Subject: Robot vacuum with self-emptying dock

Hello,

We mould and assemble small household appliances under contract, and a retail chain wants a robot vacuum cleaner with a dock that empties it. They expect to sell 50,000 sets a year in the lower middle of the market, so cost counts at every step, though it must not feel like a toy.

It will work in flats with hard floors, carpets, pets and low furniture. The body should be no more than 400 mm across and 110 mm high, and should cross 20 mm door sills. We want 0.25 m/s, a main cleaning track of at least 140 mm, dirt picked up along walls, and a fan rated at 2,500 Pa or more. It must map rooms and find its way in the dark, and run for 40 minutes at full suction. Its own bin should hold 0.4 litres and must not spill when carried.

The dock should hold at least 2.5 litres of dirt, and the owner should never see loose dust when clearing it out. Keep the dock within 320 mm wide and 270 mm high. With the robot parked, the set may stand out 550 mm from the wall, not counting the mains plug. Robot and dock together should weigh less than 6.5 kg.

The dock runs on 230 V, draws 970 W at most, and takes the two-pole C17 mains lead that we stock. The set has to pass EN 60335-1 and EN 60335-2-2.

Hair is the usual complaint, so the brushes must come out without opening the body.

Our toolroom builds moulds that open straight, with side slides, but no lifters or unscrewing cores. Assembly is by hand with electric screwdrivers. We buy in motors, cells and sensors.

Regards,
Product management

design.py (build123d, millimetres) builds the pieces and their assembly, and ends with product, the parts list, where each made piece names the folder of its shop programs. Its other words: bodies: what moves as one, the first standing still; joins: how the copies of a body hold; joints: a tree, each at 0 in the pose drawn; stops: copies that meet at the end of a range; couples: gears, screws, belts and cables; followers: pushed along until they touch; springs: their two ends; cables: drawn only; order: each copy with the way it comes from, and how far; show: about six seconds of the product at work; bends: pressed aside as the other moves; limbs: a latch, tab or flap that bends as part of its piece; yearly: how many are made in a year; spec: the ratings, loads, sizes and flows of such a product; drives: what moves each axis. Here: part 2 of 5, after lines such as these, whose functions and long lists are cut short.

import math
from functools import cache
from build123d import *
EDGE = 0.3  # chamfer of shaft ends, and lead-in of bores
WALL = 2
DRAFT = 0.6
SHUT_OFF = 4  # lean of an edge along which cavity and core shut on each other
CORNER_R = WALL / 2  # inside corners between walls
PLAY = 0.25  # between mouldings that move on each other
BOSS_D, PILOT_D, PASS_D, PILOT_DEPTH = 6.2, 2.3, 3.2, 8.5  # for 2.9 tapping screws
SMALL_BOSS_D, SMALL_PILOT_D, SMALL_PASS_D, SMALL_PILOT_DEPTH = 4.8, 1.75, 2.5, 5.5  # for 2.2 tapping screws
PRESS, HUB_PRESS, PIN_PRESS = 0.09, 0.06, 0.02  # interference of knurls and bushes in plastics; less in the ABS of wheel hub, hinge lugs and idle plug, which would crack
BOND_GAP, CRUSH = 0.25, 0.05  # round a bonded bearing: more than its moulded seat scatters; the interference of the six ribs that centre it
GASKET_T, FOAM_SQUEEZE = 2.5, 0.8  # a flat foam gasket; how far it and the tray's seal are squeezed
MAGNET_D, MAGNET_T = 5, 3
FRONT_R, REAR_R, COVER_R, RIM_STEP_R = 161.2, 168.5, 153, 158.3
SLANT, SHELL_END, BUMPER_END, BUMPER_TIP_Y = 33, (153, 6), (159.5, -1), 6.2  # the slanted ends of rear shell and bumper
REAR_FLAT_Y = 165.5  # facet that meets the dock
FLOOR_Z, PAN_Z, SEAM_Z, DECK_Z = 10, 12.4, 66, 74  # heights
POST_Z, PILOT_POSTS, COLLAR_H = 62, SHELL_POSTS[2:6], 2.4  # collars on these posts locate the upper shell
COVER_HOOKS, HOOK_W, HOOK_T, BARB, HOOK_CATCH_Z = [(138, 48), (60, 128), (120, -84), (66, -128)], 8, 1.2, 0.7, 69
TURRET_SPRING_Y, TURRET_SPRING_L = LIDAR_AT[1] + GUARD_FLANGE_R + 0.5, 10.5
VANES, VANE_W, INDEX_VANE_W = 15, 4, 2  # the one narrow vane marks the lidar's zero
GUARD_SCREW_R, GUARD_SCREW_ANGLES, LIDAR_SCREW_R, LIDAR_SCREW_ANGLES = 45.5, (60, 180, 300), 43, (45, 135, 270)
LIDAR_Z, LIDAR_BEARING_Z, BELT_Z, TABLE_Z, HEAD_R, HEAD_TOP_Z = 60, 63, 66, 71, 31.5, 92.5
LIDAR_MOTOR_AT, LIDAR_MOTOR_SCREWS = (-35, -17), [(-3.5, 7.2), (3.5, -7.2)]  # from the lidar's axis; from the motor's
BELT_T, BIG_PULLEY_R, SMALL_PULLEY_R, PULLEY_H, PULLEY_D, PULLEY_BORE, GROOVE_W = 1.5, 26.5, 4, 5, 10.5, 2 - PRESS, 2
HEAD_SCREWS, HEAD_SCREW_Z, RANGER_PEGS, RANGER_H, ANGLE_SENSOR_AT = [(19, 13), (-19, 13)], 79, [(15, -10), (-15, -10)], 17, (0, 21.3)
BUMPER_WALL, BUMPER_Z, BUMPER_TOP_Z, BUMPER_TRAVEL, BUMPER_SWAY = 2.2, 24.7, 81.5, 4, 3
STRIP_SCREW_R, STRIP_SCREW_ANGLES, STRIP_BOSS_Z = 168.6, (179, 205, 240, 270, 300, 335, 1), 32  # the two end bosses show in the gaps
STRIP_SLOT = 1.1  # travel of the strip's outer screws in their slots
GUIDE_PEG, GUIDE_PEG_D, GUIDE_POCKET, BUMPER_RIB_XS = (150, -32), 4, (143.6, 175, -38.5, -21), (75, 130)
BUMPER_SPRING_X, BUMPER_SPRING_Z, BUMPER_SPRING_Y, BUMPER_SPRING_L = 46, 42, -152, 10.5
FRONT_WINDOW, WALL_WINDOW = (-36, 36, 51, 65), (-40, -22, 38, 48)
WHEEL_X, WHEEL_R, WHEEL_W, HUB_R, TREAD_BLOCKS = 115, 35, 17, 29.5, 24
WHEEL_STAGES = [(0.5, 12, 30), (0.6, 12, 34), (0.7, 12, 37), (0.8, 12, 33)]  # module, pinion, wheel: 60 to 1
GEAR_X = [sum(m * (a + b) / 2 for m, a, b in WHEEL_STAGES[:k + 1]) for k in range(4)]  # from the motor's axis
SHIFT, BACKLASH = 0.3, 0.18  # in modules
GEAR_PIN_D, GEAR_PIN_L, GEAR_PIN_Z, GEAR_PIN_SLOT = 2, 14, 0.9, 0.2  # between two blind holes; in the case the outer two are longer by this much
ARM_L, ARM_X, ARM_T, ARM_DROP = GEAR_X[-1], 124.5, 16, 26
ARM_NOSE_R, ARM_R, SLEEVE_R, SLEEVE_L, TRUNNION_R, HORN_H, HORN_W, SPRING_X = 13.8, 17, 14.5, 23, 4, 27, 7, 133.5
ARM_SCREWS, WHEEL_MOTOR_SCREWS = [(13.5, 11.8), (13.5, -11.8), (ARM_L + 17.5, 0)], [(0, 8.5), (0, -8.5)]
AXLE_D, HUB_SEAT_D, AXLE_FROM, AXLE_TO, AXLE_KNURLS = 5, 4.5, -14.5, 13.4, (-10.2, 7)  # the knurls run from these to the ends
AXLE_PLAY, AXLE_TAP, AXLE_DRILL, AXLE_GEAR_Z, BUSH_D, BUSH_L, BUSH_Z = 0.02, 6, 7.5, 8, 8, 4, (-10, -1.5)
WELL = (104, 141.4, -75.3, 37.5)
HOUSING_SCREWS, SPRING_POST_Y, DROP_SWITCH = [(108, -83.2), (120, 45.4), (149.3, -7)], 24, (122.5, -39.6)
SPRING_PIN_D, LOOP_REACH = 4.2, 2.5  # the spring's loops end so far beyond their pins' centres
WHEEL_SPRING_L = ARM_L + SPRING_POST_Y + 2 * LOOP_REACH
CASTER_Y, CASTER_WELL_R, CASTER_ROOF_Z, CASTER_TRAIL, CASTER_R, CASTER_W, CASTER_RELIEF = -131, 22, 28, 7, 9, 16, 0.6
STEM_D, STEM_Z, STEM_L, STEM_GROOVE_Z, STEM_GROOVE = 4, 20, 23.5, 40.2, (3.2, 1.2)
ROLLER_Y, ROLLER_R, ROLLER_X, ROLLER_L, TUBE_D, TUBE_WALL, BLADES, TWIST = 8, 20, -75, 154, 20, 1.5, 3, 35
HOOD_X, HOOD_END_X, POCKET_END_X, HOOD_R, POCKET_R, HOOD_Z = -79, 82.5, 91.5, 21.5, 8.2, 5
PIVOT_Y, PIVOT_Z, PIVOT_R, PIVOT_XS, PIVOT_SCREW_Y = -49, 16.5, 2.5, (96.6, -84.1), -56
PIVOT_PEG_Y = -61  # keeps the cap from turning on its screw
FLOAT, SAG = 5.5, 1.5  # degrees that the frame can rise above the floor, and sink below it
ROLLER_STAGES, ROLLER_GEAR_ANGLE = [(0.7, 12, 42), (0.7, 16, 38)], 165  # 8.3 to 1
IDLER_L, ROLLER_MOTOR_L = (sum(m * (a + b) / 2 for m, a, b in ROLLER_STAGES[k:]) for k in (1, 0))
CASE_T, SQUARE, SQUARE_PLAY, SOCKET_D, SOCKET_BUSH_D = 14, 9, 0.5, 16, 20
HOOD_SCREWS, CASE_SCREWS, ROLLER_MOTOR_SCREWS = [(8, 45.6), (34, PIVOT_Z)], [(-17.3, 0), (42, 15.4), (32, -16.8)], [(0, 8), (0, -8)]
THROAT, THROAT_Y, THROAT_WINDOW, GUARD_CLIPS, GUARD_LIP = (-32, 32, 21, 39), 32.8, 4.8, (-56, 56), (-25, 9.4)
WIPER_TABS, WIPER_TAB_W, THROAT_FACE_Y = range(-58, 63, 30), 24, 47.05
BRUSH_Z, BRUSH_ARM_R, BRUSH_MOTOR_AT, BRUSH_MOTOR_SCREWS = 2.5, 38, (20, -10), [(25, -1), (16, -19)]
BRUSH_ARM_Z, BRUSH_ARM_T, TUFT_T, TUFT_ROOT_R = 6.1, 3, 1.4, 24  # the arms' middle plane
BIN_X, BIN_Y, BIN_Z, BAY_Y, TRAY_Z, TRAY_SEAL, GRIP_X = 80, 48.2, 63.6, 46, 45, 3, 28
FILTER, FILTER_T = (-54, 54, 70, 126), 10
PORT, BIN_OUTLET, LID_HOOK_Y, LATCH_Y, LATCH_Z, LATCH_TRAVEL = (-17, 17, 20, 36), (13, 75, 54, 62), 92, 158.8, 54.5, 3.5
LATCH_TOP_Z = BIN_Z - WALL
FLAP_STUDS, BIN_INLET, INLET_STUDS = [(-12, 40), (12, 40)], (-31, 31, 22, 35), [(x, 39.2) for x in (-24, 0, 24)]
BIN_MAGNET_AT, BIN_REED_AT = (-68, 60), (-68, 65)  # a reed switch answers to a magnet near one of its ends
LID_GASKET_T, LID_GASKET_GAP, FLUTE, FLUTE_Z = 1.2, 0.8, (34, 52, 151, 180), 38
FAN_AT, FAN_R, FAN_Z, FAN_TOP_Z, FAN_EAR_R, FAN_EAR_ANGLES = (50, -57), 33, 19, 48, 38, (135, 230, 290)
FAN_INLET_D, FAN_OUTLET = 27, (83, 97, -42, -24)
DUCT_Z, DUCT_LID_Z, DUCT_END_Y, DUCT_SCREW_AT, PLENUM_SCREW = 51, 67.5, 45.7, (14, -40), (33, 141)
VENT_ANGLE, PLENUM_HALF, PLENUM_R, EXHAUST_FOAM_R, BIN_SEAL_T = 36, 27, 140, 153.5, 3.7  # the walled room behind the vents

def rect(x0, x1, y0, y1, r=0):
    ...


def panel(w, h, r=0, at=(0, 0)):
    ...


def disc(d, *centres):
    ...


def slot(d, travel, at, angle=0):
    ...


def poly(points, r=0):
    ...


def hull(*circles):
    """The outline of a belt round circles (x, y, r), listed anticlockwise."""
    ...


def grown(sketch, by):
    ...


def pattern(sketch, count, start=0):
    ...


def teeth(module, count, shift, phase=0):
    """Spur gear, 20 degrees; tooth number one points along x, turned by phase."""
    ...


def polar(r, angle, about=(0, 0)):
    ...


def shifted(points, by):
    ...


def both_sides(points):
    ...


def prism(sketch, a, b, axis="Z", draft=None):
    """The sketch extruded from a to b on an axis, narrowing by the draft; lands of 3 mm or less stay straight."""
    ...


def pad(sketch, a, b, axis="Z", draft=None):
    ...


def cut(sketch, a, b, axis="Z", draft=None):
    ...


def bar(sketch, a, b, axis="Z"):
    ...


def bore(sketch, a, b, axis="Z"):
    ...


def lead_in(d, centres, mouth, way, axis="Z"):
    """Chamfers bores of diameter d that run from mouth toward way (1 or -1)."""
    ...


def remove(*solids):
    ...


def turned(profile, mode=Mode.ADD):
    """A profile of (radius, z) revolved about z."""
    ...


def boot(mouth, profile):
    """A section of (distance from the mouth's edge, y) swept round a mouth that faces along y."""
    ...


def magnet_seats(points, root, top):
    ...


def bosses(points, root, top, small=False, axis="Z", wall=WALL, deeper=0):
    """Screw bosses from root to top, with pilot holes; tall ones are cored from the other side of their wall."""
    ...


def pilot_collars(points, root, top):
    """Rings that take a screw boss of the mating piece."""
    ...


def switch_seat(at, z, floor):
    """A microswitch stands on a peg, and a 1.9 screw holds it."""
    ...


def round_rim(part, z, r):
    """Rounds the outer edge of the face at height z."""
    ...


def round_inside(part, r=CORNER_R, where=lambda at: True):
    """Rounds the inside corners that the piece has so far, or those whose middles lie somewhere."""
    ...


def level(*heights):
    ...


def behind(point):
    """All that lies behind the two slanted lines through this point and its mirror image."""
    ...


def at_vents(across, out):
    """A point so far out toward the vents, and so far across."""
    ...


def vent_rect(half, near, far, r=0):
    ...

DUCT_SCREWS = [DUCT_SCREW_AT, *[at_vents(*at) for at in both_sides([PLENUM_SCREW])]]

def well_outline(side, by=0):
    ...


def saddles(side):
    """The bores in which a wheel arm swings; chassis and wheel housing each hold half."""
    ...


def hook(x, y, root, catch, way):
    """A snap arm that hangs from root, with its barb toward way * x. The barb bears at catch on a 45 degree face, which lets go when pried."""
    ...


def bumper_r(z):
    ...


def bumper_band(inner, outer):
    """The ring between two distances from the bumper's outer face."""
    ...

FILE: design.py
def make_bumper_window():
    with BuildPart() as p:
        add(prism(grown(rect(*FRONT_WINDOW, 5), -0.1), -150, -180, "Y", 0) & bumper_band(-BUMPER_WALL, 0))
        add(prism(grown(rect(*FRONT_WINDOW, 5), 2), -150, -180, "Y", 0) & bumper_band(-BUMPER_WALL - 1.2, -BUMPER_WALL))
    return p.part


def make_bumper_strip():
    """Its middle hole locates it; the others are slots that point there, since strip and bumper shrink differently."""
    pegs, screws, middle = both_sides([GUIDE_PEG]), [polar(STRIP_SCREW_R, a) for a in STRIP_SCREW_ANGLES], polar(STRIP_SCREW_R, 270)
    slots = [slot(SMALL_PASS_D, STRIP_SLOT, polar(STRIP_SCREW_R, a), a / 2 + 45) for a in STRIP_SCREW_ANGLES if a != 270]
    with BuildPart() as p:
        ring = disc(2 * bumper_r(BUMPER_Z)) - disc(2 * (FRONT_R + BUMPER_TRAVEL + 0.2)) - behind(BUMPER_END)
        tabs = [hull((x, y, 3.1), (math.copysign(FRONT_R + 2, x), y, 6)) for x, y in pegs]
        pad(ring + tabs + disc(SMALL_BOSS_D + 0.6, *screws), BUMPER_Z - WALL, BUMPER_Z)
        pad(disc(GUIDE_PEG_D, *pegs), BUMPER_Z, BUMPER_Z + 2.9)
        cut(disc(SMALL_PASS_D, middle) + slots, BUMPER_Z - WALL, BUMPER_Z)
    return p.part


SPRINGS = {  # wire, outside, active coils, free length, fitted length, ends
    "Bumper spring": (0.4, 6, 5, 14.5, BUMPER_SPRING_L, "closed"),
    "Turret spring": (0.4, 6, 5, 14.5, TURRET_SPRING_L, "closed"),
    "Wheel spring": (0.8, 7, 52, 54, WHEEL_SPRING_L, "hooks"),
    "Latch spring": (0.45, 5, 7, 17, LATCH_TOP_Z - TRAY_Z - 2 * WALL, "closed"),
}


def spring(wire, outside, coils, free, fitted, ends):
    r, hooked = (outside - wire) / 2, ends == "hooks"
    with BuildPart() as p:
        bar(disc(outside) - disc(outside - 2 * wire), 1.6 * r * hooked, fitted - 1.6 * r * hooked)
        if hooked:
            loops = disc(outside, (0, r), (0, fitted - r)) - disc(outside - 2 * wire, (0, r), (0, fitted - r))
            bar(loops & rect(-outside, outside, 0, fitted), -wire / 2, wire / 2, "Y")
    return p.part


def make_bumper_spring():
    return spring(*SPRINGS["Bumper spring"])


def make_turret_spring():
    return spring(*SPRINGS["Turret spring"])


def make_wheel_spring():
    return spring(*SPRINGS["Wheel spring"])


def make_latch_spring():
    return spring(*SPRINGS["Latch spring"])


# Wheel modules. An arm's pieces are drawn with the motor's axis as z, pointing outboard, and the axle toward +x.

def arm_outline(by=0):
    return hull((0, 0, ARM_NOSE_R + by), (GEAR_X[2], -0.01, ARM_R + by), (ARM_L, 0, ARM_R + by), (GEAR_X[2], 0.01, ARM_R + by))


def arm_rim():
    return arm_outline() + disc(SMALL_BOSS_D + 1, *ARM_SCREWS)


def make_arm_plate():
    pins, axle = [(x, 0) for x in GEAR_X[:3]], (ARM_L, 0)
    with BuildPart() as p:
        pad(arm_rim(), 0, WALL)
        pad(disc(2 * SLEEVE_R), -SLEEVE_L, WALL, draft=-DRAFT)
        pad(pattern(rect(SLEEVE_R - 1, SLEEVE_R + 1.8, -1.4, 1.4), 3), WALL, WELL[0] + PLAY - ARM_X)  # thrust ribs, against the well's inner wall
        cut(disc(24.7), 0, -SLEEVE_L, draft=-DRAFT)
        cut(disc(6.6) + disc(3.2, *WHEEL_MOTOR_SCREWS), 0, WALL)
        # The axle's collar reaches into the wheel and keeps hair off the bushes
        pad(disc(BUSH_D + 4.4, axle), 0, BUSH_Z[0])
        pad(disc(4.4, *pins), WALL, WALL + 0.4)
        bore(disc(BUSH_D - 1.5, axle), BUSH_Z[0], WALL)
        for z in BUSH_Z:
            bore(disc(BUSH_D - PRESS, axle), z, z + BUSH_L)
        lead_in(BUSH_D, [axle], BUSH_Z[0], 1)
        lead_in(BUSH_D, [axle], WALL, -1)
        cut(disc(GEAR_PIN_D - 0.02, *pins), GEAR_PIN_Z, WALL + 0.4)
        cut(disc(SMALL_PASS_D, *ARM_SCREWS), 0, WALL)
    return p.part


def arm_case(side):
    """The gearbox's cup, with the outer trunnion and the horn that the spring pulls."""
    pins = [(x, 0) for x in GEAR_X[:3]]
    with BuildPart() as p:
        pad(arm_rim(), WALL, ARM_T)
        cut(arm_outline(-WALL), WALL, ARM_T - WALL)
        round_inside(p, where=level(ARM_T - WALL))
        pad(disc(SMALL_BOSS_D, *ARM_SCREWS), WALL, ARM_T - WALL, draft=-DRAFT)
        cut(disc(SMALL_PILOT_D + 0.1, *ARM_SCREWS), WALL, WALL + 10.5)
        lead_in(SMALL_PILOT_D + 0.1, ARM_SCREWS, WALL, 1)
        pad(disc(4.4, *pins), ARM_T - WALL, ARM_T - WALL - 0.4)
        # The middle pin locates the case; the outer two clock it in slots, whose flanks take the teeth's force
        cut(disc(GEAR_PIN_D + 0.05, pins[1]) + [slot(GEAR_PIN_D + 0.05, GEAR_PIN_SLOT, at) for at in pins[::2]], ARM_T - WALL - 0.4, GEAR_PIN_Z + GEAR_PIN_L + 0.1)
        lead_in(GEAR_PIN_D, pins, ARM_T - WALL - 0.4, 1)
        pad(disc(2 * TRUNNION_R), ARM_T, ARM_T + 3)
        pad(disc(2 * TRUNNION_R + 4), ARM_T, ARM_T + 0.65)
        cut(disc(4), ARM_T + 3, ARM_T)
        pad(hull((0, side * ARM_NOSE_R, HORN_W / 2), (0, side * HORN_H, HORN_W / 2)) - arm_outline(-1), WALL, WALL + 3)
        pad(disc(SPRING_PIN_D, (0, side * HORN_H)), WALL + 3, ARM_T - 1)
    return p.part


def make_left_arm_case():
    return arm_case(1)


def make_right_arm_case():
    return arm_case(-1)


def mate_phase(count):
    """Turns a wheel so that a gap faces the pinion on its -x side."""
    return 180 / count * (count % 2 == 0)


def pinion(stage, shaft, z0, z1):
    with BuildPart() as p:
        bar(teeth(stage[0], stage[1], SHIFT), z0, z1)
        bore(disc(shaft - PRESS), z0, z1)
        lead_in(shaft, [(0, 0)], z0, 1)
    return p.part


def cluster(driven, driving, wheel_z, pinion_z, hub_z):
    """A wheel with the next stage's pinion on it, for a 2 mm pin; the web is cored from the free side."""
    (module, _, count), way = driven, math.copysign(1, wheel_z[1] - wheel_z[0])
    with BuildPart() as p:
        bar(teeth(module, count, -SHIFT, mate_phase(count)), *wheel_z)
        cut(disc(module * (count - 3) - 3) - disc(5), wheel_z[0], wheel_z[1] - way * WALL)
        bar(teeth(driving[0], driving[1], SHIFT), wheel_z[1], pinion_z)
        pad(disc(4.2), wheel_z[0], hub_z)
        bore(disc(GEAR_PIN_D + 0.15), hub_z, pinion_z)
    return p.part


def make_wheel_pinion():
    return pinion(WHEEL_STAGES[0], 2, 2.6, 6.9)


def make_first_gear():
    return cluster(*WHEEL_STAGES[0:2], (3, 7), 13.4, 2.6)


def make_second_gear():
    return cluster(*WHEEL_STAGES[1:3], (13, 9), 2.6, 13.4)


def make_third_gear():
    return cluster(*WHEEL_STAGES[2:4], (3, 7.4), 13.4, 2.6)


def make_axle_gear():
    module, _, count = WHEEL_STAGES[3]
    with BuildPart() as p:
        bar(teeth(module, count, -SHIFT, mate_phase(count)), AXLE_GEAR_Z, AXLE_TO)
        cut(disc(20) - disc(9), AXLE_TO, AXLE_GEAR_Z + WALL)
        pad(disc(8.2), AXLE_GEAR_Z, BUSH_Z[1] + BUSH_L + 0.2)
        cut(disc(AXLE_D + 0.1), AXLE_KNURLS[1], 2, draft=-1)
        bore(disc(AXLE_D - AXLE_PLAY - PRESS), AXLE_KNURLS[1], AXLE_TO)
    return p.part


def make_axle():
    """Knurled at both ends; the wheel's end is stepped down, to pass the bushes."""
    with BuildPart() as p:
        bar(disc(AXLE_D - AXLE_PLAY), AXLE_KNURLS[0], AXLE_TO)
        bar(disc(HUB_SEAT_D), AXLE_FROM, AXLE_KNURLS[0])
        ends = p.edges().filter_by(GeomType.CIRCLE).sort_by(Axis.Z)
        chamfer([ends[0], ends[-1]], EDGE)
        bore(disc(2.5), AXLE_FROM, AXLE_FROM + AXLE_TAP)  # M2.5
        bore(disc(2.05), AXLE_FROM, AXLE_FROM + AXLE_DRILL)
    return p.part


WHEEL_Z = (WHEEL_X - WHEEL_W / 2 - ARM_X, WHEEL_X + WHEEL_W / 2 - ARM_X)  # the tyre's faces, on the arm's z


def hub_keys():
    return pattern(rect(HUB_R - 2, HUB_R + 1.2, -1.5, 1.5), 6)


def make_wheel_hub():
    web = AXLE_FROM - 1.4
    with BuildPart() as p:
        pad(disc(2 * HUB_R) + hub_keys(), *WHEEL_Z[::-1])
        cut(disc(2 * (HUB_R - WALL)), WHEEL_Z[1], WHEEL_Z[0] + WALL)
        round_inside(p, where=level(WHEEL_Z[0] + WALL))
        pad(disc(11), WHEEL_Z[0] + WALL, AXLE_KNURLS[0])
        pad(pattern(rect(5, HUB_R - 1, -0.7, 0.7), 6), WHEEL_Z[0] + WALL, AXLE_KNURLS[0] - 1)
        bore(disc(HUB_SEAT_D - HUB_PRESS), AXLE_FROM, AXLE_KNURLS[0])
        lead_in(HUB_SEAT_D - HUB_PRESS, [(0, 0)], AXLE_KNURLS[0], -1)
        cut(disc(6), WHEEL_Z[0], web)
        cut(disc(2.7), web, AXLE_FROM)
    return p.part


def make_tyre():
    middle, groove = sum(WHEEL_Z) / 2, poly([(WHEEL_R - 2.2, -1.3), (WHEEL_R + 1, -2), (WHEEL_R + 1, 2), (WHEEL_R - 2.2, 1.3)])
    with BuildPart() as p:
        for face, phase in zip(WHEEL_Z, (0, 180 / TREAD_BLOCKS)):  # two staggered rows of blocks
            pad(disc(2 * WHEEL_R) - pattern(groove, TREAD_BLOCKS, phase), middle, face)
        cut(disc(2 * HUB_R - 1.4) + hub_keys(), *WHEEL_Z[::-1])  # stretched on
    return p.part


def crown(r, x0, x1, top):
    """The part of a wheel housing that arches over the tyre."""
    return prism(disc(2 * r, (0, WHEEL_R)), x0 - 1, x1 + 1, "X", 0) & prism(rect(x0, x1, -50, 50), top - 1, DECK_Z)


def wheel_housing():
    roof = WHEEL_R + ARM_R
    drop, arch_room = math.radians(ARM_DROP), crown(WHEEL_R + 1.5, WELL[0] + 0.4, ARM_X + 0.2, roof)
    horn_stop = -ARM_L + HORN_W / 2 / math.cos(drop) + (roof + WALL - WHEEL_R) * math.tan(drop)
    with BuildPart() as p:
        pad(well_outline(1, WALL), WHEEL_R, roof + WALL)
        add(crown(WHEEL_R + 3.5, WELL[0] - WALL + 0.4, ARM_X + 2.2, roof + WALL))
        for x, y in HOUSING_SCREWS:
            pad(hull((x, y, 4.7), (min(x, WELL[1] - 2), min(max(y, WELL[2] + 2), WELL[3] - 2), 4.9)), WHEEL_R, WHEEL_R + WALL)
        pilot_collars(HOUSING_SCREWS[:2], WHEEL_R, WHEEL_R - COLLAR_H)
        round_inside(p, where=lambda at: level(roof + WALL)(at) and at.X > WELL[0])
        cut(well_outline(1), WHEEL_R, roof)
        round_inside(p, where=level(roof))
        remove(arch_room.fillet(CORNER_R, arch_room.edges().filter_by(GeomType.ELLIPSE)), *saddles(1))
        cut(disc(PASS_D, *HOUSING_SCREWS), WHEEL_R, WHEEL_R + WALL)
        # The end of the horn's slot stops the drop
        cut(rect(ARM_X + 1, WELL[1] - 1.4, -ARM_L - 5, horn_stop), roof, roof + WALL)
        pad(rect(ARM_X + 2, ARM_X + 5, SPRING_POST_Y - 4, SPRING_POST_Y + 4), roof + WALL, WHEEL_R + HORN_H + 3.5)
        pad(disc(SPRING_PIN_D, (SPRING_POST_Y, WHEEL_R + HORN_H)), ARM_X + 4.5, ARM_X + ARM_T - 1, "X")
        switch_seat(DROP_SWITCH, roof + WALL, roof)
    return p.part


def make_left_wheel_housing():
    return wheel_housing()


def make_right_wheel_housing():
    with BuildPart() as p:
        add(wheel_housing())
        mirror(about=Plane.YZ, mode=Mode.REPLACE)
    return p.part


# Caster

def caster_pin_holes():
    return {way: prism(disc(2 - PRESS, (CASTER_TRAIL, CASTER_R)), s * (CASTER_W / 2), s * 14, "X", 0) for way, s in (("+X", 1), ("-X", -1))}


def make_caster_fork():
    """Its cheeks are skids, which carry on from the chassis's ramp to low on the roller."""
    top, cheek = CASTER_ROOF_Z - 1, hull((3, 6, 3.5), (CASTER_TRAIL, CASTER_R - 1, 4.2), (12, 26, 1), (-15, 26, 1), (-14.6, 11.5, 1))
    with BuildPart() as p:
        pad(disc(2 * CASTER_WELL_R - 3), top, top - 8)
        cut(disc(2 * CASTER_WELL_R - 7), top - 8, top - WALL)
        pad(disc(8.4), top, STEM_Z - 1.2)
        round_inside(p)
        for s in (1, -1):
            inner = s * (CASTER_W / 2 + 0.15)
            add(prism(cheek, inner - s, inner + 4 * s, "X", 0) & prism(rect(inner, inner + 2.9 * s, -20, 20), top - 1, 0))
        round_inside(p, where=lambda at: level(top - WALL)(at) and abs(at.X) < CASTER_W / 2 + 1)
        pad(disc(8.4), top, CASTER_ROOF_Z)
        bore(disc(STEM_D - PRESS), STEM_Z, CASTER_ROOF_Z)
        lead_in(STEM_D, [(0, 0)], CASTER_ROOF_Z, -1)
        remove(*caster_pin_holes().values())
    return p.part


def make_caster_roller():
    """Only its hub runs on the fork's cheeks; the rim, which bears the gate, stands back."""
    with BuildPart() as p:
        with BuildSketch(Plane.XZ):
            with BuildLine():
                barrel = ThreePointArc((CASTER_R - 2, -CASTER_W / 2), (CASTER_R, 0), (CASTER_R - 2, CASTER_W / 2))
                Polyline(barrel @ 1, (1.1, CASTER_W / 2), (1.1, -CASTER_W / 2), barrel @ 0)
            make_face()
        revolve(axis=Axis.Z)
        for s in (1, -1):
            cut(disc(11.4) - disc(5.4), s * CASTER_W / 2, s)
            cut(disc(2 * CASTER_R) - disc(8), s * CASTER_W / 2, s * (CASTER_W / 2 - CASTER_RELIEF))
    return p.part


def make_caster_stem():
    groove = STEM_GROOVE_Z - STEM_Z
    with BuildPart() as p:
        bar(disc(STEM_D), 0, STEM_L)
        chamfer(p.edges().filter_by(GeomType.CIRCLE), EDGE)
        cut(disc(6) - disc(STEM_GROOVE[0]), groove, groove + STEM_GROOVE[1])  # for the rubber ring that lets the caster be pulled out
    return p.part


# Main roller and its frame

ROLLER_AXIS = (ROLLER_Y, ROLLER_R)


def on_gear_line(points):
    """Points given along and across the line from the roller to its motor, as y, z."""
    return [polar(v, ROLLER_GEAR_ANGLE - 90, polar(u, ROLLER_GEAR_ANGLE, ROLLER_AXIS)) for u, v in points]


IDLER_AT, ROLLER_MOTOR_AT = on_gear_line([(IDLER_L, 0), (ROLLER_MOTOR_L, 0)])


def arch_outline(r, foot=HOOD_Z):
    """A half circle over the roller, on legs that spread by the draft."""
    spread = r + (ROLLER_R - foot) * math.tan(math.radians(DRAFT))
    legs = poly([(ROLLER_Y - spread, foot), (ROLLER_Y + spread, foot), (ROLLER_Y + r, ROLLER_R), (ROLLER_Y - r, ROLLER_R)])
    return legs + (disc(2 * r, ROLLER_AXIS) & rect(-50, 50, ROLLER_R, 60))


def arch(r, x0, x1, foot=HOOD_Z):
    return prism(arch_outline(r, foot), x0, x1 + 1, "X", 0) & prism(rect(x0 - 5, x1, -50, 50), foot, 50)


def throat_bore():
    return prism(grown(rect(*THROAT, 3), -WALL), ROLLER_Y + 2, THROAT_Y + 4, "Y", -DRAFT)


def make_roller_hood():
    ledge, lift, sag, arm_x, foot_y = HOOD_R + WALL + 1, math.radians(FLOAT), math.radians(SAG), POCKET_END_X + WALL, BAY_Y - 4
    foot_z = PIVOT_Z + (PAN_Z - PIVOT_Z + (foot_y - PIVOT_Y) * math.sin(sag)) / math.cos(sag)
    stop_z = PIVOT_Z + (DUCT_Z - PIVOT_Z - (ROLLER_Y + 1 - PIVOT_Y) * math.sin(lift)) / math.cos(lift)
    with BuildPart() as p:
        add(arch(HOOD_R + WALL, HOOD_X, HOOD_END_X + WALL, PIVOT_Z))
        add(arch(POCKET_R + WALL, HOOD_END_X, arm_x, PIVOT_Z))
        # The skirt is thicker: the guard's clips catch on its ledge
        pad(rect(HOOD_X - 2, HOOD_END_X + WALL, ROLLER_Y - ledge, ROLLER_Y + ledge) + rect(0, arm_x, ROLLER_Y - 10.3, ROLLER_Y + 10.3), PIVOT_Z, HOOD_Z)
        bore(rect(HOOD_X - 5, HOOD_X, -50, 50), 0, 50)
        pad(rect(*THROAT, 3), THROAT_Y + 3, ROLLER_Y + 2, "Y", -DRAFT)
        bar(disc(BOSS_D, *HOOD_SCREWS), HOOD_X, HOOD_X + 10, "X")
        pad(rect(HOOD_X + 0.1, HOOD_X + 10, HOOD_SCREWS[0][0] - BOSS_D / 2, HOOD_SCREWS[0][0] + BOSS_D / 2), HOOD_SCREWS[0][1] - 3, HOOD_SCREWS[0][1])
        # Left arm; two feet meet the chassis floor, and the rib on top the air duct
        for end in (PIVOT_Z + 5.5, PIVOT_Z - 3):
            pad(rect(arm_x - 3, arm_x, PIVOT_Y - 3.5, ROLLER_Y - POCKET_R - 0.5), PIVOT_Z, end)
        for x in (-45, 45):
            bar(rect(x - 4, x + 4, ROLLER_Y + HOOD_R + 1, foot_y), foot_z, PIVOT_Z)
            bar(rect(x - 4, x + 4, ROLLER_Y + HOOD_R + 1, foot_y), PIVOT_Z, PIVOT_Z + 1.6)
        bar(disc(2 * PIVOT_R, (PIVOT_Y, PIVOT_Z)), arm_x - 1, PIVOT_XS[0] + 2.7, "X")
        pad(rect(50, 70, ROLLER_Y - 1, ROLLER_Y + 1), ROLLER_R + HOOD_R + 1, stop_z)
        remove(arch(HOOD_R, HOOD_X - 1, HOOD_END_X), arch(POCKET_R, HOOD_END_X - 2, POCKET_END_X), throat_bore())
        bore(disc(PILOT_D, *HOOD_SCREWS), HOOD_X, HOOD_X + PILOT_DEPTH, "X")
    return p.part


def roller_case_outline(by=0):
    below, above = on_gear_line([(IDLER_L, -0.01), (IDLER_L, 0.01)])
    return hull((*ROLLER_AXIS, 16.3 + by), (*above, 17.9 + by), (*ROLLER_MOTOR_AT, 14.6 + by), (*below, 17.9 + by))


def roller_case_rim():
    return roller_case_outline() + disc(SMALL_BOSS_D + 1, *on_gear_line(CASE_SCREWS))

def make_roller_gear_case():
    plate, screws = HOOD_X - WALL, on_gear_line(CASE_SCREWS)
    motor_screws = on_gear_line(shifted(ROLLER_MOTOR_SCREWS, (ROLLER_MOTOR_L, 0)))
    with BuildPart() as p:
        arm = hull((PIVOT_Y, PIVOT_Z, 3.7), (*ROLLER_MOTOR_AT, 11))
        pad(arch_outline(HOOD_R + WALL + 1) + disc(7.5, *HOOD_SCREWS) + roller_case_rim() + arm, HOOD_X, plate, "X")
        pad(roller_case_rim(), plate, HOOD_X - CASE_T, "X", 1)
        cut(roller_case_outline(-1.8), HOOD_X - CASE_T, plate, "X")
        fillet(p.faces().filter_by(Plane.YZ).filter_by(lambda face: abs(face.center().X - plate) < 0.01).sort_by(SortBy.AREA)[-1].edges(), CORNER_R)
        pad(disc(SMALL_BOSS_D, *screws), HOOD_X - CASE_T, plate, "X", -DRAFT)
        cut(disc(SMALL_PILOT_D + 0.1, *screws), HOOD_X - CASE_T, HOOD_X - CASE_T + 9.5, "X")
        pad(arch_outline(HOOD_R - 0.2, HOOD_Z + 1) - arch_outline(HOOD_R - 1.6, 0), HOOD_X, HOOD_X + 1.5, "X")  # pilot for the hood
        pad(disc(SOCKET_BUSH_D + 3, ROLLER_AXIS), plate, plate - 0.4, "X")
        pad(disc(4.4, IDLER_AT), plate, plate - 1, "X")
        cut(disc(SOCKET_BUSH_D - PRESS, ROLLER_AXIS), HOOD_X, plate - 0.4, "X")
        lead_in(SOCKET_BUSH_D - PRESS, [ROLLER_AXIS], plate - 0.4, 1, "X")
        cut(disc(GEAR_PIN_D - 0.03, IDLER_AT), HOOD_X - GEAR_PIN_Z, plate - 1, "X")
        cut(disc(10.2, ROLLER_MOTOR_AT) + disc(2.7, *motor_screws) + disc(PASS_D, *HOOD_SCREWS), HOOD_X, plate, "X")
        pad(disc(2 * PIVOT_R, (PIVOT_Y, PIVOT_Z)), plate, PIVOT_XS[1] - 2.7, "X")
    return p.part


def make_roller_gear_cover():
    face = HOOD_X - CASE_T
    with BuildPart() as p:
        pad(roller_case_rim(), face, face - WALL, "X")
        cut(disc(SMALL_PASS_D, *on_gear_line(CASE_SCREWS)) + disc(4.25, ROLLER_AXIS), face, face - WALL, "X")
        cut(disc(GEAR_PIN_D + 0.05, IDLER_AT), face, HOOD_X - GEAR_PIN_Z - GEAR_PIN_L - 0.1, "X")
    return p.part


def make_roller_pinion():
    return pinion(ROLLER_STAGES[0], 2.3, 8.6, 13.4)


def make_roller_idler():
    return cluster(*ROLLER_STAGES, (13.2, 9), 3.2, 13.8)


def make_socket_gear():
    module, _, count = ROLLER_STAGES[1]
    with BuildPart() as p:
        bar(teeth(module, count, -SHIFT, mate_phase(count)), 3.6, 8.2)
        cut(disc(21) - disc(SOCKET_D + 1.6), 3.6, 6.2)
        bar(disc(SOCKET_D - 0.15), 0, 3.6)
        pad(disc(SOCKET_D + 1.6), 3.2, 3.6)
        pad(disc(5), 8.2, CASE_T - 0.2)
        pad(disc(4), CASE_T - 0.2, CASE_T + WALL)
        # The square lies behind a wide mouth: the roller tilts 8 degrees in it, and so comes out downward
        cut(disc(13.2), 0, 1.2)
        cut(panel(SQUARE + SQUARE_PLAY, SQUARE + SQUARE_PLAY, 0.8), 6.4, 1.2, draft=-DRAFT)
    return p.part


def make_roller_tube():
    with BuildPart() as p:
        bar(disc(TUBE_D) - disc(TUBE_D - 2 * TUBE_WALL), 0, ROLLER_L)
    return p.part


def chevron(section):
    """A section that twists along the roller's first half and back along its second."""
    half = Solid.extrude_linear_with_rotation(section.face(), (0, 0, 0), (0, 0, ROLLER_L / 2), TWIST)
    return [half, half.mirror(Plane.XY.offset(ROLLER_L / 2))]


def strip_section(by=0):
    """A bristle strip on its T-shaped foot."""
    return rect(11.3 - by, 12.5 + by, -2.3 - by, 2.3 + by) + rect(12, ROLLER_R - 0.4, -1.5 - by, 1.5 + by)


def make_roller_sleeve():
    """Between its blades, three lands with T-slots hold the bristle strips."""
    blade, land = poly([(11, -1.1), (ROLLER_R, -0.55), (ROLLER_R, 0.55), (11, 1.1)]), poly([(10, -4.6), (14, -3.4), (14, 3.4), (10, 4.6)])
    between = lambda sketch: pattern(sketch, BLADES, 180 / BLADES)
    with BuildPart() as p:
        add(chevron(disc(TUBE_D + 4) + pattern(blade, BLADES) + between(land) - between(strip_section(0.03))))
        bore(disc(TUBE_D - 0.5), 0, ROLLER_L)  # stretched on
    return p.part


def plug():
    """A flange against hair, with a spigot that is cemented into the tube."""
    pad(disc(26), -WALL, 0)
    pad(disc(TUBE_D - 2 * TUBE_WALL - 0.05), 0, 8)
    cut(disc(TUBE_D - 2 * TUBE_WALL - 3.6), 8, 0)


def make_drive_plug():
    with BuildPart() as p:
        plug()
        pad(panel(SQUARE, SQUARE, 1), -WALL, HOOD_X - ROLLER_X - 5.8)
        cut(disc(5), 0, -7.5)
    return p.part


def make_idle_plug():
    with BuildPart() as p:
        plug()
        pad(disc(6.4), 0, 7.5)
        bore(disc(3 - PIN_PRESS), -WALL, 6)
        lead_in(3, [(0, 0)], -WALL, 1)
    return p.part


def make_bearing_cap():
    x0, x1 = HOOD_END_X + 0.5, POCKET_END_X - 0.4
    with BuildPart() as p:
        pad(arch_outline(POCKET_R - 0.12), x0, x1, "X")
        cut(arch_outline(POCKET_R - 1.8, HOOD_Z + 1.8) - disc(11, ROLLER_AXIS) - rect(-20, 30, ROLLER_R - 3, 40), x0, x1 - WALL, "X")
        cut(disc(8.6, ROLLER_AXIS), x0, x0 + 2, "X")
        bore(disc(8 - PRESS, ROLLER_AXIS), x0, x0 + 6, "X")  # bearing 693
        lead_in(7.9, [ROLLER_AXIS], x0 + 2, 1, "X")
        cut(disc(6, ROLLER_AXIS), x0 + 6, x0 + 6.6, "X")
    return p.part


WIPER_Y = ROLLER_Y + 17.5


def guard_clip_windows():
    """The steel reaches each barb through the plate; it lies along the clip, and leans on its other three sides."""
    ledge = HOOD_R + WALL + 1
    pin = lambda x, s, half, inner, outer, draft: prism(rect(x - half, x + half, ROLLER_Y + s * inner, ROLLER_Y + s * outer), HOOD_Z - WALL, PIVOT_Z + BARB + 0.1, draft=draft)
    return [pin(x, s, 6.1, ledge - 2.4, ledge + 2, SHUT_OFF) & pin(x, s, 7, ledge - 3, ledge + 0.26, DRAFT) for x in GUARD_CLIPS for s in (1, -1)]


def guard_lip_room():
    return prism(rect(HOOD_X + 2.4, POCKET_END_X - 0.4, GUARD_LIP[0] - 0.3, ROLLER_Y - HOOD_R - 4.8), HOOD_Z - WALL, GUARD_LIP[1], draft=SHUT_OFF)


def make_roller_guard():
    ledge = HOOD_R + WALL + 1
    with BuildPart() as p:
        pad(rect(HOOD_X, POCKET_END_X + WALL, ROLLER_Y - ledge - 2, ROLLER_Y + ledge + 2, 2), HOOD_Z - WALL, HOOD_Z)
        chamfer(p.faces().sort_by(Axis.Z)[0].edges(), 0.9)
        cut(rect(ROLLER_X - 1, ROLLER_X + ROLLER_L + 1, ROLLER_Y - 15, ROLLER_Y + 14.5, 2), HOOD_Z - WALL, HOOD_Z)
        for x in WIPER_TABS:
            cut(panel(WIPER_TAB_W, 1.5, at=(x, WIPER_Y)), HOOD_Z - WALL, HOOD_Z)
        # A sloping lip lifts the frame over edges, and is the grip that pulls the clips off their ledge
        (y, z), edge = GUARD_LIP, ROLLER_Y - ledge - 2
        lip = poly([(edge + 1, HOOD_Z - WALL), (edge - 0.8, HOOD_Z - WALL), (y - 0.5, z - 1), (y - 0.5, z), (y + 1.2, z), (edge - 0.6, HOOD_Z), (edge + 1, HOOD_Z)])
        add(prism(lip, HOOD_X, POCKET_END_X, "X", 0) & guard_lip_room())
        bar(rect(HOOD_X + 2.6, POCKET_END_X - 0.6, edge, edge + 1), HOOD_Z - WALL, HOOD_Z)
        for s in (1, -1):
            side = poly([(ROLLER_Y + s * (ledge + u), z) for u, z in
                         ((0, HOOD_Z), (1.8, HOOD_Z), (1.4, PIVOT_Z + 3), (0.6, PIVOT_Z + 3), (-BARB, PIVOT_Z + 1), (-BARB, PIVOT_Z + BARB), (0, PIVOT_Z))])
            for x in GUARD_CLIPS:
                add(prism(side, x - 6, x + 6, "X", 0) & prism(rect(x - 5.9, x + 5.9, -50, 50), HOOD_Z, PIVOT_Z + 4, draft=SHUT_OFF))
            pad(rect(-25, 25, ROLLER_Y + s * (HOOD_R - 1.5), ROLLER_Y + s * HOOD_R), HOOD_Z, HOOD_Z + 2)  # locates in the hood
        pad(rect(HOOD_END_X - 1.7, HOOD_END_X - 0.2, ROLLER_Y + 12, ROLLER_Y + 20), HOOD_Z, HOOD_Z + 2)
        remove(*guard_clip_windows())
    return p.part


def make_wiper():
    with BuildPart() as p:
        half = WIPER_TAB_W / 2
        tab = [(half, 1), (half, HOOD_Z), (half + BARB, HOOD_Z), (half - 0.6, HOOD_Z + 2)]
        tabs = [poly([(x + u, z) for u, z in tab] + [(x - u, z) for u, z in tab[::-1]]) for x in WIPER_TABS]
        pad(rect(ROLLER_X, ROLLER_X + ROLLER_L, 0, HOOD_Z - WALL) + tabs, -0.75, 0.75)
    return p.part


def make_throat():
    """A bellows in silicone of 30 Shore A, so soft that the frame floats by its own weight: cuff on the hood, grommet in the bulkhead."""
    w, y, wall, leg = THROAT_WINDOW, THROAT_Y, BAY_Y - 2.6, 1.3
    skin, flat, root = 0.5, 0.45, -WALL  # the folds have an even wall, and reach in as far as the hood's bore
    outer, inner = [(0.8, y), (0.8, y + 2.9)], [(0, y), (0, y + 3.25)]
    for crest in (y + 3 + leg, y + 3 + 3 * leg):
        outer += [(w, crest - flat), (w, crest + flat), (root + skin, crest + leg)]
        inner += [(w - skin, crest), (root, crest + leg - flat), (root, crest + leg + flat)]
    outer += [(w + 0.7, wall - 1.1), (w + 0.7, wall), (w + 0.2, wall), (w + 0.2, BAY_Y), (w + 2.8, BAY_Y), (w + 2.8, THROAT_FACE_Y)]
    inner += [(w - 1, wall - 0.9), (w - 1, THROAT_FACE_Y)]
    with BuildPart() as p:
        boot(rect(*THROAT, 3), outer + inner[::-1])
    return p.part


def make_pivot_cap():
    with BuildPart() as p:
        pad(rect(-2.7, 2.7, PIVOT_PEG_Y - PIVOT_Y - 2.2, 4.3), 0, WALL)
        pad(disc(2, (0, PIVOT_PEG_Y - PIVOT_Y)), 0, -2.4)
        chamfer(p.edges().sort_by(Axis.Z)[0], EDGE)
        add(prism(disc(8.4) & rect(-5, 5, 0, 5), -3, 3, "X", 0) & prism(rect(-2.7, 2.7, -5, 5), 0, 5))
        bore(disc(2 * PIVOT_R + PLAY), -3, 3, "X")
        cut(disc(SMALL_PASS_D, (0, PIVOT_SCREW_Y - PIVOT_Y)), 0, WALL)
    return p.part


def brush_neck():
    return disc(12) + pattern(rect(5, 8.5, -1, 1), 3, 60)


def make_side_brush():
    """The hard hub; its underside is a cone, which rides over edges."""
    shoulder = BRUSH_ARM_Z - BRUSH_ARM_T / 2
    with BuildPart() as p:
        turned([(0, BRUSH_Z), (4.5, BRUSH_Z), (11, shoulder - 0.6), (11, shoulder), (0, shoulder)])
        pad(brush_neck(), shoulder, FLOOR_Z - 0.6)
        cut(panel(5.1, 5.1), FLOOR_Z - 0.6, BRUSH_Z + 3.9)
        cut(disc(5.8), BRUSH_Z, BRUSH_Z + 2.4)
        cut(disc(2.7), BRUSH_Z + 2.4, BRUSH_Z + 3.9)
    return p.part


def brush_inserts():
    return [make_side_brush(), *[Rot(0, 0, a) * bristle_tuft() for a in (0, 120, 240)]]


def make_brush_arms():
    """Soft arms, moulded over hub and tufts; they fold at their necks when they meet a wall or a sill."""
    low, high = BRUSH_ARM_Z - BRUSH_ARM_T / 2, BRUSH_ARM_Z + BRUSH_ARM_T / 2
    neck = [(10, 3), (16, 2), (TUFT_ROOT_R - 4, 2), (TUFT_ROOT_R - 1, 2.9), (BRUSH_ARM_R, 2.9)]
    with BuildPart() as p:
        turned([(4, low), (11, low), (13.5, BRUSH_ARM_Z), (12.5, high + 1), (4, high + 1)])
        for face in (low, high):
            pad(pattern(poly(neck + [(r, -half) for r, half in neck[::-1]], 0.9), 3), BRUSH_ARM_Z, face, draft=10)
        remove(*brush_inserts())
    return p.part


# Bin

@cache
def bin_outline(z=BIN_Z, by=0):
    """The bin's outside at height z, or so much further in."""
    top = rect(-BIN_X, BIN_X, BIN_Y, REAR_FLAT_Y) & disc(2 * REAR_R)
    inward = by + (BIN_Z - z) * math.tan(math.radians(DRAFT))
    return grown(top, -inward) if inward else top


def bin_inside(z=BIN_Z, gap=0.12):
    """What fits in the bin at height z, clear of its round corners."""
    with BuildSketch() as s:
        add(bin_outline(z, WALL + gap))
        fillet(s.vertices().filter_by(lambda v: abs(v.X) > FLUTE[1]), CORNER_R)
    return s.sketch


def bin_openings():
    catch = rect(LID_HOOK_Y - HOOK_W / 2 - 0.4, LID_HOOK_Y + HOOK_W / 2 + 0.4, BIN_Z - 12, BIN_Z - 9)
    windows = {"-Y": prism(rect(*BIN_INLET, 3) + disc(2.6, *INLET_STUDS) + rect(*BIN_OUTLET, 2), BIN_Y + 3, BIN_Y - 1, "Y", 0),
               "+Y": prism(rect(*PORT, 3) + disc(2.6, *FLAP_STUDS), REAR_FLAT_Y - 3, REAR_FLAT_Y + 1, "Y", 0),
               "+X": prism(catch, BIN_X - 3, BIN_X + 1, "X", 0), "-X": prism(catch, 3 - BIN_X, -BIN_X - 1, "X", 0)}
    return windows, prism(panel(14.7, 6, at=(0, REAR_FLAT_Y - 1)), BIN_Z, LATCH_Z - LATCH_TRAVEL)


def make_bin():
    windows, latch_notch = bin_openings()
    with BuildPart() as p:
        pad(bin_outline(), BIN_Z, PAN_Z)
        fillet(p.edges().filter_by(Axis.Y).group_by(Axis.Z)[0], CORNER_R + WALL)
        cut(bin_outline(by=WALL), BIN_Z, PAN_Z + WALL)
        round_inside(p)
        for s in (1, -1):  # two flutes: thumb and finger pinch the bin between them, while the forefinger holds the latch down
            flute = rect(s * FLUTE[0], s * FLUTE[1], *FLUTE[2:], 4)
            pad(grown(flute, WALL + 0.2) & bin_outline(by=1), PAN_Z + WALL, FLUTE_Z + WALL)
            cut(flute, PAN_Z, FLUTE_Z)
        round_inside(p, where=level(FLUTE_Z, FLUTE_Z + WALL))
        for x, y in both_sides([(BIN_X - 4, 62), (BIN_X - 4, 130)]):  # ribs that carry the tray
            pad(panel(5, 1.6, at=(x, y)), PAN_Z + WALL, TRAY_Z - TRAY_SEAL)
        pad(bin_outline(PAN_Z) & rect(-GRIP_X, GRIP_X, REAR_FLAT_Y - 2.6, 180), PAN_Z, PAN_Z - WALL)  # carries the face for the dock's seal down
        remove(*windows.values(), latch_notch)
    return p.part


def latch_pocket():
    return rect(-11.3, 11.3, LATCH_Y - 6.6, REAR_FLAT_Y - WALL - 0.35)


def latch_slot():
    return rect(-5.3, 5.3, LATCH_Y - 0.3, LATCH_Y + 4.85)


def tray_seal_seat():
    return bin_outline(TRAY_Z, WALL + TRAY_SEAL - FOAM_SQUEEZE)


def make_filter_tray():
    floor = TRAY_Z + WALL
    with BuildPart() as p:
        pad(bin_inside(TRAY_Z), TRAY_Z, floor)
        pad(tray_seal_seat() - grown(tray_seal_seat(), -1.4), TRAY_Z, TRAY_Z - TRAY_SEAL)
        pad(grown(rect(*FILTER, 2), 1.8) - grown(rect(*FILTER, 2), 0.15), floor, floor + 3)
        for x0, x1 in ((FILTER[0] + 4, -1.5), (1.5, FILTER[1] - 4)):
            cut(rect(x0, x1, FILTER[2] + 4, FILTER[3] - 4, 2), TRAY_Z, floor)
        # The latch's covered pocket and two fins reach the lid, which holds the tray down
        pad(latch_pocket(), floor, LATCH_TOP_Z)
        cut(rect(-9.35, 9.35, LATCH_Y - 4.65, REAR_FLAT_Y), LATCH_TOP_Z, floor)
        pad(disc(3.7, (0, LATCH_Y)), floor, floor + 3)
        for x in (-45, 5):
            pad(panel(1.9, 10, at=(x, 60)), floor, BIN_Z)
    return p.part


def make_tray_seal():
    with BuildPart() as p:
        with BuildSketch():
            add(bin_inside(TRAY_Z, 0))
            offset(amount=FOAM_SQUEEZE)
            add(tray_seal_seat(), mode=Mode.SUBTRACT)
        extrude(amount=TRAY_SEAL)
    return p.part


def make_latch_cover():
    """It keeps latch and spring in the tray when the lid is off."""
    with BuildPart() as p:
        pad(latch_pocket() + rect(-7.1, 7.1, LATCH_Y, REAR_FLAT_Y) - latch_slot(), LATCH_TOP_Z, BIN_Z)
        pad(rect(-9.25, 9.25, LATCH_Y - 4.55, LATCH_Y - 3.35), LATCH_TOP_Z, LATCH_TOP_Z - 1)  # locates it for welding
    return p.part


def make_bin_lid():
    hooks = both_sides([(BIN_X - WALL - HOOK_T / 2 - 0.15, LID_HOOK_Y)])
    with BuildPart() as p:
        pad(bin_outline() + rect(-50, -24, BIN_Y - 4.5, BIN_Y + 4, 3), BIN_Z + LID_GASKET_GAP, BIN_Z + WALL)  # with a tab for the thumb
        pad(bin_inside(), BIN_Z, BIN_Z + LID_GASKET_GAP)
        lip = bin_inside() - bin_outline(by=WALL + 1.5) - rect(-13, 13, 140, 170) - rect(-90, 90, LID_HOOK_Y - 6, LID_HOOK_Y + 6)
        pad(lip, BIN_Z, BIN_Z - 1.5)
        for x in (FILTER[0] + 2, FILTER[1] - 2):  # press the filter's frame on its seat
            for y in (FILTER[2] + 8, FILTER[3] - 8):
                pad(panel(1.5, 10, at=(x, y)), BIN_Z, TRAY_Z + WALL + FILTER_T - FOAM_SQUEEZE)
        magnet_seats([BIN_MAGNET_AT], BIN_Z, BIN_Z - MAGNET_T)
        cut(latch_slot(), BIN_Z, BIN_Z + WALL)
        add([hook(x, y, BIN_Z, BIN_Z - 9, math.copysign(1, x)) for x, y in hooks])
    return p.part


def make_lid_gasket():
    with BuildPart() as p:
        bar(bin_outline() - bin_outline(by=WALL) - latch_slot(), 0, LID_GASKET_T)
    return p.part


def make_bin_latch():
    catch_y, top = LATCH_Y + 4.6, SEAM_Z + 2.4
    with BuildPart() as p:
        pad(rect(-9.1, 9.1, LATCH_Y - 4.3, LATCH_Y + 4.3) + rect(-7.05, 7.05, LATCH_Y, REAR_FLAT_Y), LATCH_Z, LATCH_TOP_Z)
        cut(rect(-10, 10, LATCH_Y - 5, LATCH_Y - 3.1), LATCH_TOP_Z, LATCH_TOP_Z - 1.3)
        pad(rect(-7, 7, REAR_FLAT_Y - 1, REAR_R - 0.3), LATCH_Z, LATCH_Z + WALL)  # thumb ledge
        bolt = poly([(LATCH_Y, LATCH_TOP_Z - 1), (catch_y, LATCH_TOP_Z - 1), (catch_y - 0.06, top), (catch_y - 0.8, top), (LATCH_Y + 0.04, SEAM_Z - 0.4)])
        add(prism(bolt, -6, 6, "X", 0) & prism(rect(-5.05, 5.05, 150, 170), LATCH_TOP_Z - 1, top))
        cut(rect(-7.2, 7.2, LATCH_Y - 2.8, LATCH_Y + 2.9), LATCH_Z, LATCH_TOP_Z - WALL)
        pad(disc(3.7, (0, LATCH_Y)), LATCH_TOP_Z - WALL, LATCH_TOP_Z - WALL - 3)
    return p.part


def flap(opening, studs, t, hinge_t):
    """A silicone check valve that hangs on studs above its opening."""
    x0, x1, z0, z1 = opening
    with BuildPart() as p:
        pad(rect(x0 - 2.5, x1 + 2.5, z0 - 2, studs[0][1] + 2.6, 3), 0, t, "Y")
        cut(rect(x0 - 5, x1 + 5, z1 + 0.2, z1 + 2.6), t, hinge_t, "Y")
        pad(disc(2.7, *studs), 0, -WALL, "Y")
        pad(disc(3.8, *studs), -WALL, -WALL - 2, "Y", 25)  # pull-through barbs
    return p.part


def make_flap():
    """Over the emptying port: the robot's fan draws it shut, the dock's blower open."""
    return flap(PORT, FLAP_STUDS, 2.2, 0.7)


def make_inlet_flap():
    """Inside the bin's inlet: the air lifts it, and it keeps the dirt in when the fan stands or the bin is carried."""
    return flap(BIN_INLET, INLET_STUDS, 1.4, 0.5)


# Air duct: one channel from the bin to the fan's eye, one from the fan to the plenum behind the rear vents

def suction_outline():
    x, y = FAN_AT
    return poly([(x - 18, y - 18), (x + 16, y - 18), (81, -50), (81, DUCT_END_Y), (7, DUCT_END_Y), (7, 39), (38, 9), (38, -36), (x - 18, -48)], 4)


def exhaust_outline():
    """It passes between bin bay and wheel housing, and then widens over the plenum."""
    half, start, beside_bay = PLENUM_HALF + WALL, FAN_OUTLET[2] - 3.5, BIN_X + 2.8
    corners = [(79, start), (101.5, start), (101.5, 38), at_vents(half, PLENUM_R - 4), at_vents(half, 170), at_vents(-half, 170), at_vents(-half, PLENUM_R - WALL),
               (beside_bay, 84), (beside_bay, DUCT_END_Y), (79, DUCT_END_Y)]
    return poly(corners) & disc(2 * (REAR_R - WALL - 0.6))


def duct_outline():
    return suction_outline() + exhaust_outline() + rect(70, 80, FAN_OUTLET[2] - 3.5, DUCT_END_Y)


def duct_mouth():
    return prism(rect(*BIN_OUTLET, 2), DUCT_END_Y - 2.6, DUCT_END_Y + 1, "Y", 0)


def make_air_duct():
    ears = [hull((*at_vents(u, v), 4.4), (*at_vents(u * 0.6, v + 4), 5)) for u, v in both_sides([PLENUM_SCREW])]
    with BuildPart() as p:
        pad(duct_outline(), DUCT_Z, DUCT_LID_Z)
        cut(grown(suction_outline(), -WALL) + grown(exhaust_outline(), -WALL), DUCT_LID_Z, DUCT_Z + WALL)
        round_inside(p)
        pad(hull((*DUCT_SCREW_AT, 4.5), (36, -52, 7)) + ears, DUCT_Z, DUCT_Z + WALL)
        cut(disc(FAN_INLET_D, FAN_AT) + rect(*FAN_OUTLET, 2) + vent_rect(PLENUM_HALF - 1, PLENUM_R + 0.5, EXHAUST_FOAM_R, 2) + disc(PASS_D, *DUCT_SCREWS), DUCT_Z, DUCT_Z + WALL)
        remove(duct_mouth())
    return p.part


def make_air_duct_lid():
    with BuildPart() as p:
        pad(duct_outline(), DUCT_LID_Z, DUCT_LID_Z + WALL)
        pad(grown(suction_outline(), -WALL - 0.12) - grown(suction_outline(), -WALL - 1.4), DUCT_LID_Z, DUCT_LID_Z - 1.5)
    return p.part


def make_fan_gasket():
    with BuildPart() as p:
        bar(disc(FAN_INLET_D + 8, FAN_AT) + rect(60, 84, -56, -42) + grown(rect(*FAN_OUTLET, 2), 3.5), 0, 4)
        bore(disc(FAN_INLET_D, FAN_AT) + rect(*FAN_OUTLET, 2), 0, 4)
    return p.part


def make_bin_seal():
    with BuildPart() as p:
        bar(grown(rect(*BIN_OUTLET, 2), 3.6) - rect(*BIN_OUTLET, 2), 0, BIN_SEAL_T)
    return p.part


def make_inlet_seal():
    with BuildPart() as p:
        bar(grown(rect(*THROAT, 3), THROAT_WINDOW + 3.6) - grown(rect(*THROAT, 3), THROAT_WINDOW - 1), 0, GASKET_T)
    return p.part


def make_battery_pad():
    with BuildPart() as p:
        bar(panel(50, 16, 2), 0, 2)
    return p.part


def make_exhaust_foam():
    with BuildPart() as p:
        bar(rect(-PLENUM_HALF - 0.5, PLENUM_HALF + 0.5, 0, DUCT_Z - PAN_Z + 0.5), 0, 10)
    return p.part


# Lidar, drawn about its axis

def lidar_ears(by=0):
    return [hull((0, 0, 16 + by), (*polar(LIDAR_SCREW_R, a), 4.4 + by)) for a in LIDAR_SCREW_ANGLES]


def lidar_outline(by=0):
    return hull((0, 0, HEAD_R + 1 + by), (*LIDAR_MOTOR_AT, 14 + by)) + lidar_ears(by)


def crush_ribs(d, way):
    """Six round ribs that reach the diameter d from inside (1) or from outside (-1)."""
    return disc(1.2, *[polar(d / 2 - way * 0.6, a) for a in range(0, 360, 60)])


def make_lidar_base():
    top, ears = LIDAR_Z + WALL, [polar(LIDAR_SCREW_R, a) for a in LIDAR_SCREW_ANGLES]
    with BuildPart() as p:
        pad(lidar_outline(), LIDAR_Z, top)
        pad(disc(23), top, LIDAR_BEARING_Z)
        pad(disc(20 - BOND_GAP), LIDAR_BEARING_Z, LIDAR_BEARING_Z + 7)  # bearing 6804
        chamfer(p.edges().sort_by(Axis.Z)[-1], 0.5)
        bar(crush_ribs(20 + CRUSH, 1), LIDAR_BEARING_Z, LIDAR_BEARING_Z + 5)
        cut(disc(16), LIDAR_BEARING_Z + 7, top)
        cut(disc(12.65) + disc(SMALL_PASS_D, *ears) + disc(6.4, LIDAR_MOTOR_AT) + disc(2.2, *shifted(LIDAR_MOTOR_SCREWS, LIDAR_MOTOR_AT)), LIDAR_Z, top)
        cut(disc(3.1, ANGLE_SENSOR_AT), LIDAR_Z, top)
    return p.part


def make_lidar_turntable():
    top, seat = TABLE_Z + WALL, LIDAR_BEARING_Z + 7
    with BuildPart() as p:
        pad(disc(2 * HEAD_R), TABLE_Z, top, draft=1)
        pad(disc(2 * BIG_PULLEY_R + 2.2) - disc(2 * BIG_PULLEY_R - 3), TABLE_Z, BELT_Z - 2.4)
        pad(disc(36.2), TABLE_Z, LIDAR_BEARING_Z, draft=1.5)
        round_inside(p)
        cut(disc(70) - disc(2 * BIG_PULLEY_R), BELT_Z - GROOVE_W / 2, BELT_Z + GROOVE_W / 2)
        cut(disc(32 + BOND_GAP), seat, LIDAR_BEARING_Z, draft=-DRAFT)  # bearing 6804
        lead_in(32 + BOND_GAP + 0.15, [(0, 0)], LIDAR_BEARING_Z, 1)
        bar(crush_ribs(32 - CRUSH, -1), seat, seat - 5)
        cut(disc(29), seat, TABLE_Z, draft=15)
        for k in range(VANES):  # vanes for the angle sensor, with their leading edges evenly spaced
            pad(Rot(0, 0, 90 + 360 * k / VANES) * rect(20.6, 22, VANE_W / 2 - (VANE_W if k else INDEX_VANE_W), VANE_W / 2), TABLE_Z, BELT_Z)
        cut(disc(5.1), TABLE_Z, top)
        pad(disc(2 * (HEAD_R - 1.75)) - disc(2 * (HEAD_R - 3)), top, top + 1.5)
        bosses(HEAD_SCREWS, top, HEAD_SCREW_Z, small=True)
        pad(disc(2.94, *RANGER_PEGS), top, top + 3)
    return p.part


LENSES = [(-11, 85), (11, 85)]


def lidar_windows():
    return prism(disc(9, *LENSES), -24, -35, "Y", -1)


def make_lidar_cap():
    foot = TABLE_Z + WALL
    with BuildPart() as p:
        pad(disc(2 * HEAD_R), foot, HEAD_TOP_Z)
        round_rim(p, HEAD_TOP_Z, 1.5)
        cut(disc(2 * (HEAD_R - 1.6)), foot, HEAD_TOP_Z - 1.6)
        round_inside(p)
        pad(disc(8, *HEAD_SCREWS), HEAD_TOP_Z - 1, HEAD_SCREW_Z)
        pad(rect(-12, 12, -10.6, -9.4), HEAD_TOP_Z - 1, foot + RANGER_H)  # holds the ranger on its pegs
        cut(disc(5.2, *HEAD_SCREWS), HEAD_TOP_Z, HEAD_SCREW_Z + WALL)
        cut(disc(SMALL_PASS_D, *HEAD_SCREWS), HEAD_SCREW_Z, HEAD_SCREW_Z + WALL)
        remove(lidar_windows())
    return p.part


def make_lidar_pulley():
    with BuildPart() as p:
        bar(disc(PULLEY_D), -PULLEY_H / 2, PULLEY_H / 2)
        chamfer(p.edges().filter_by(GeomType.CIRCLE), EDGE)
        cut(disc(12) - disc(2 * SMALL_PULLEY_R), -GROOVE_W / 2, GROOVE_W / 2)
        bore(disc(PULLEY_BORE), -PULLEY_H / 2, PULLEY_H / 2)
        lead_in(PULLEY_BORE, [(0, 0)], -PULLEY_H / 2, 1)
    return p.part
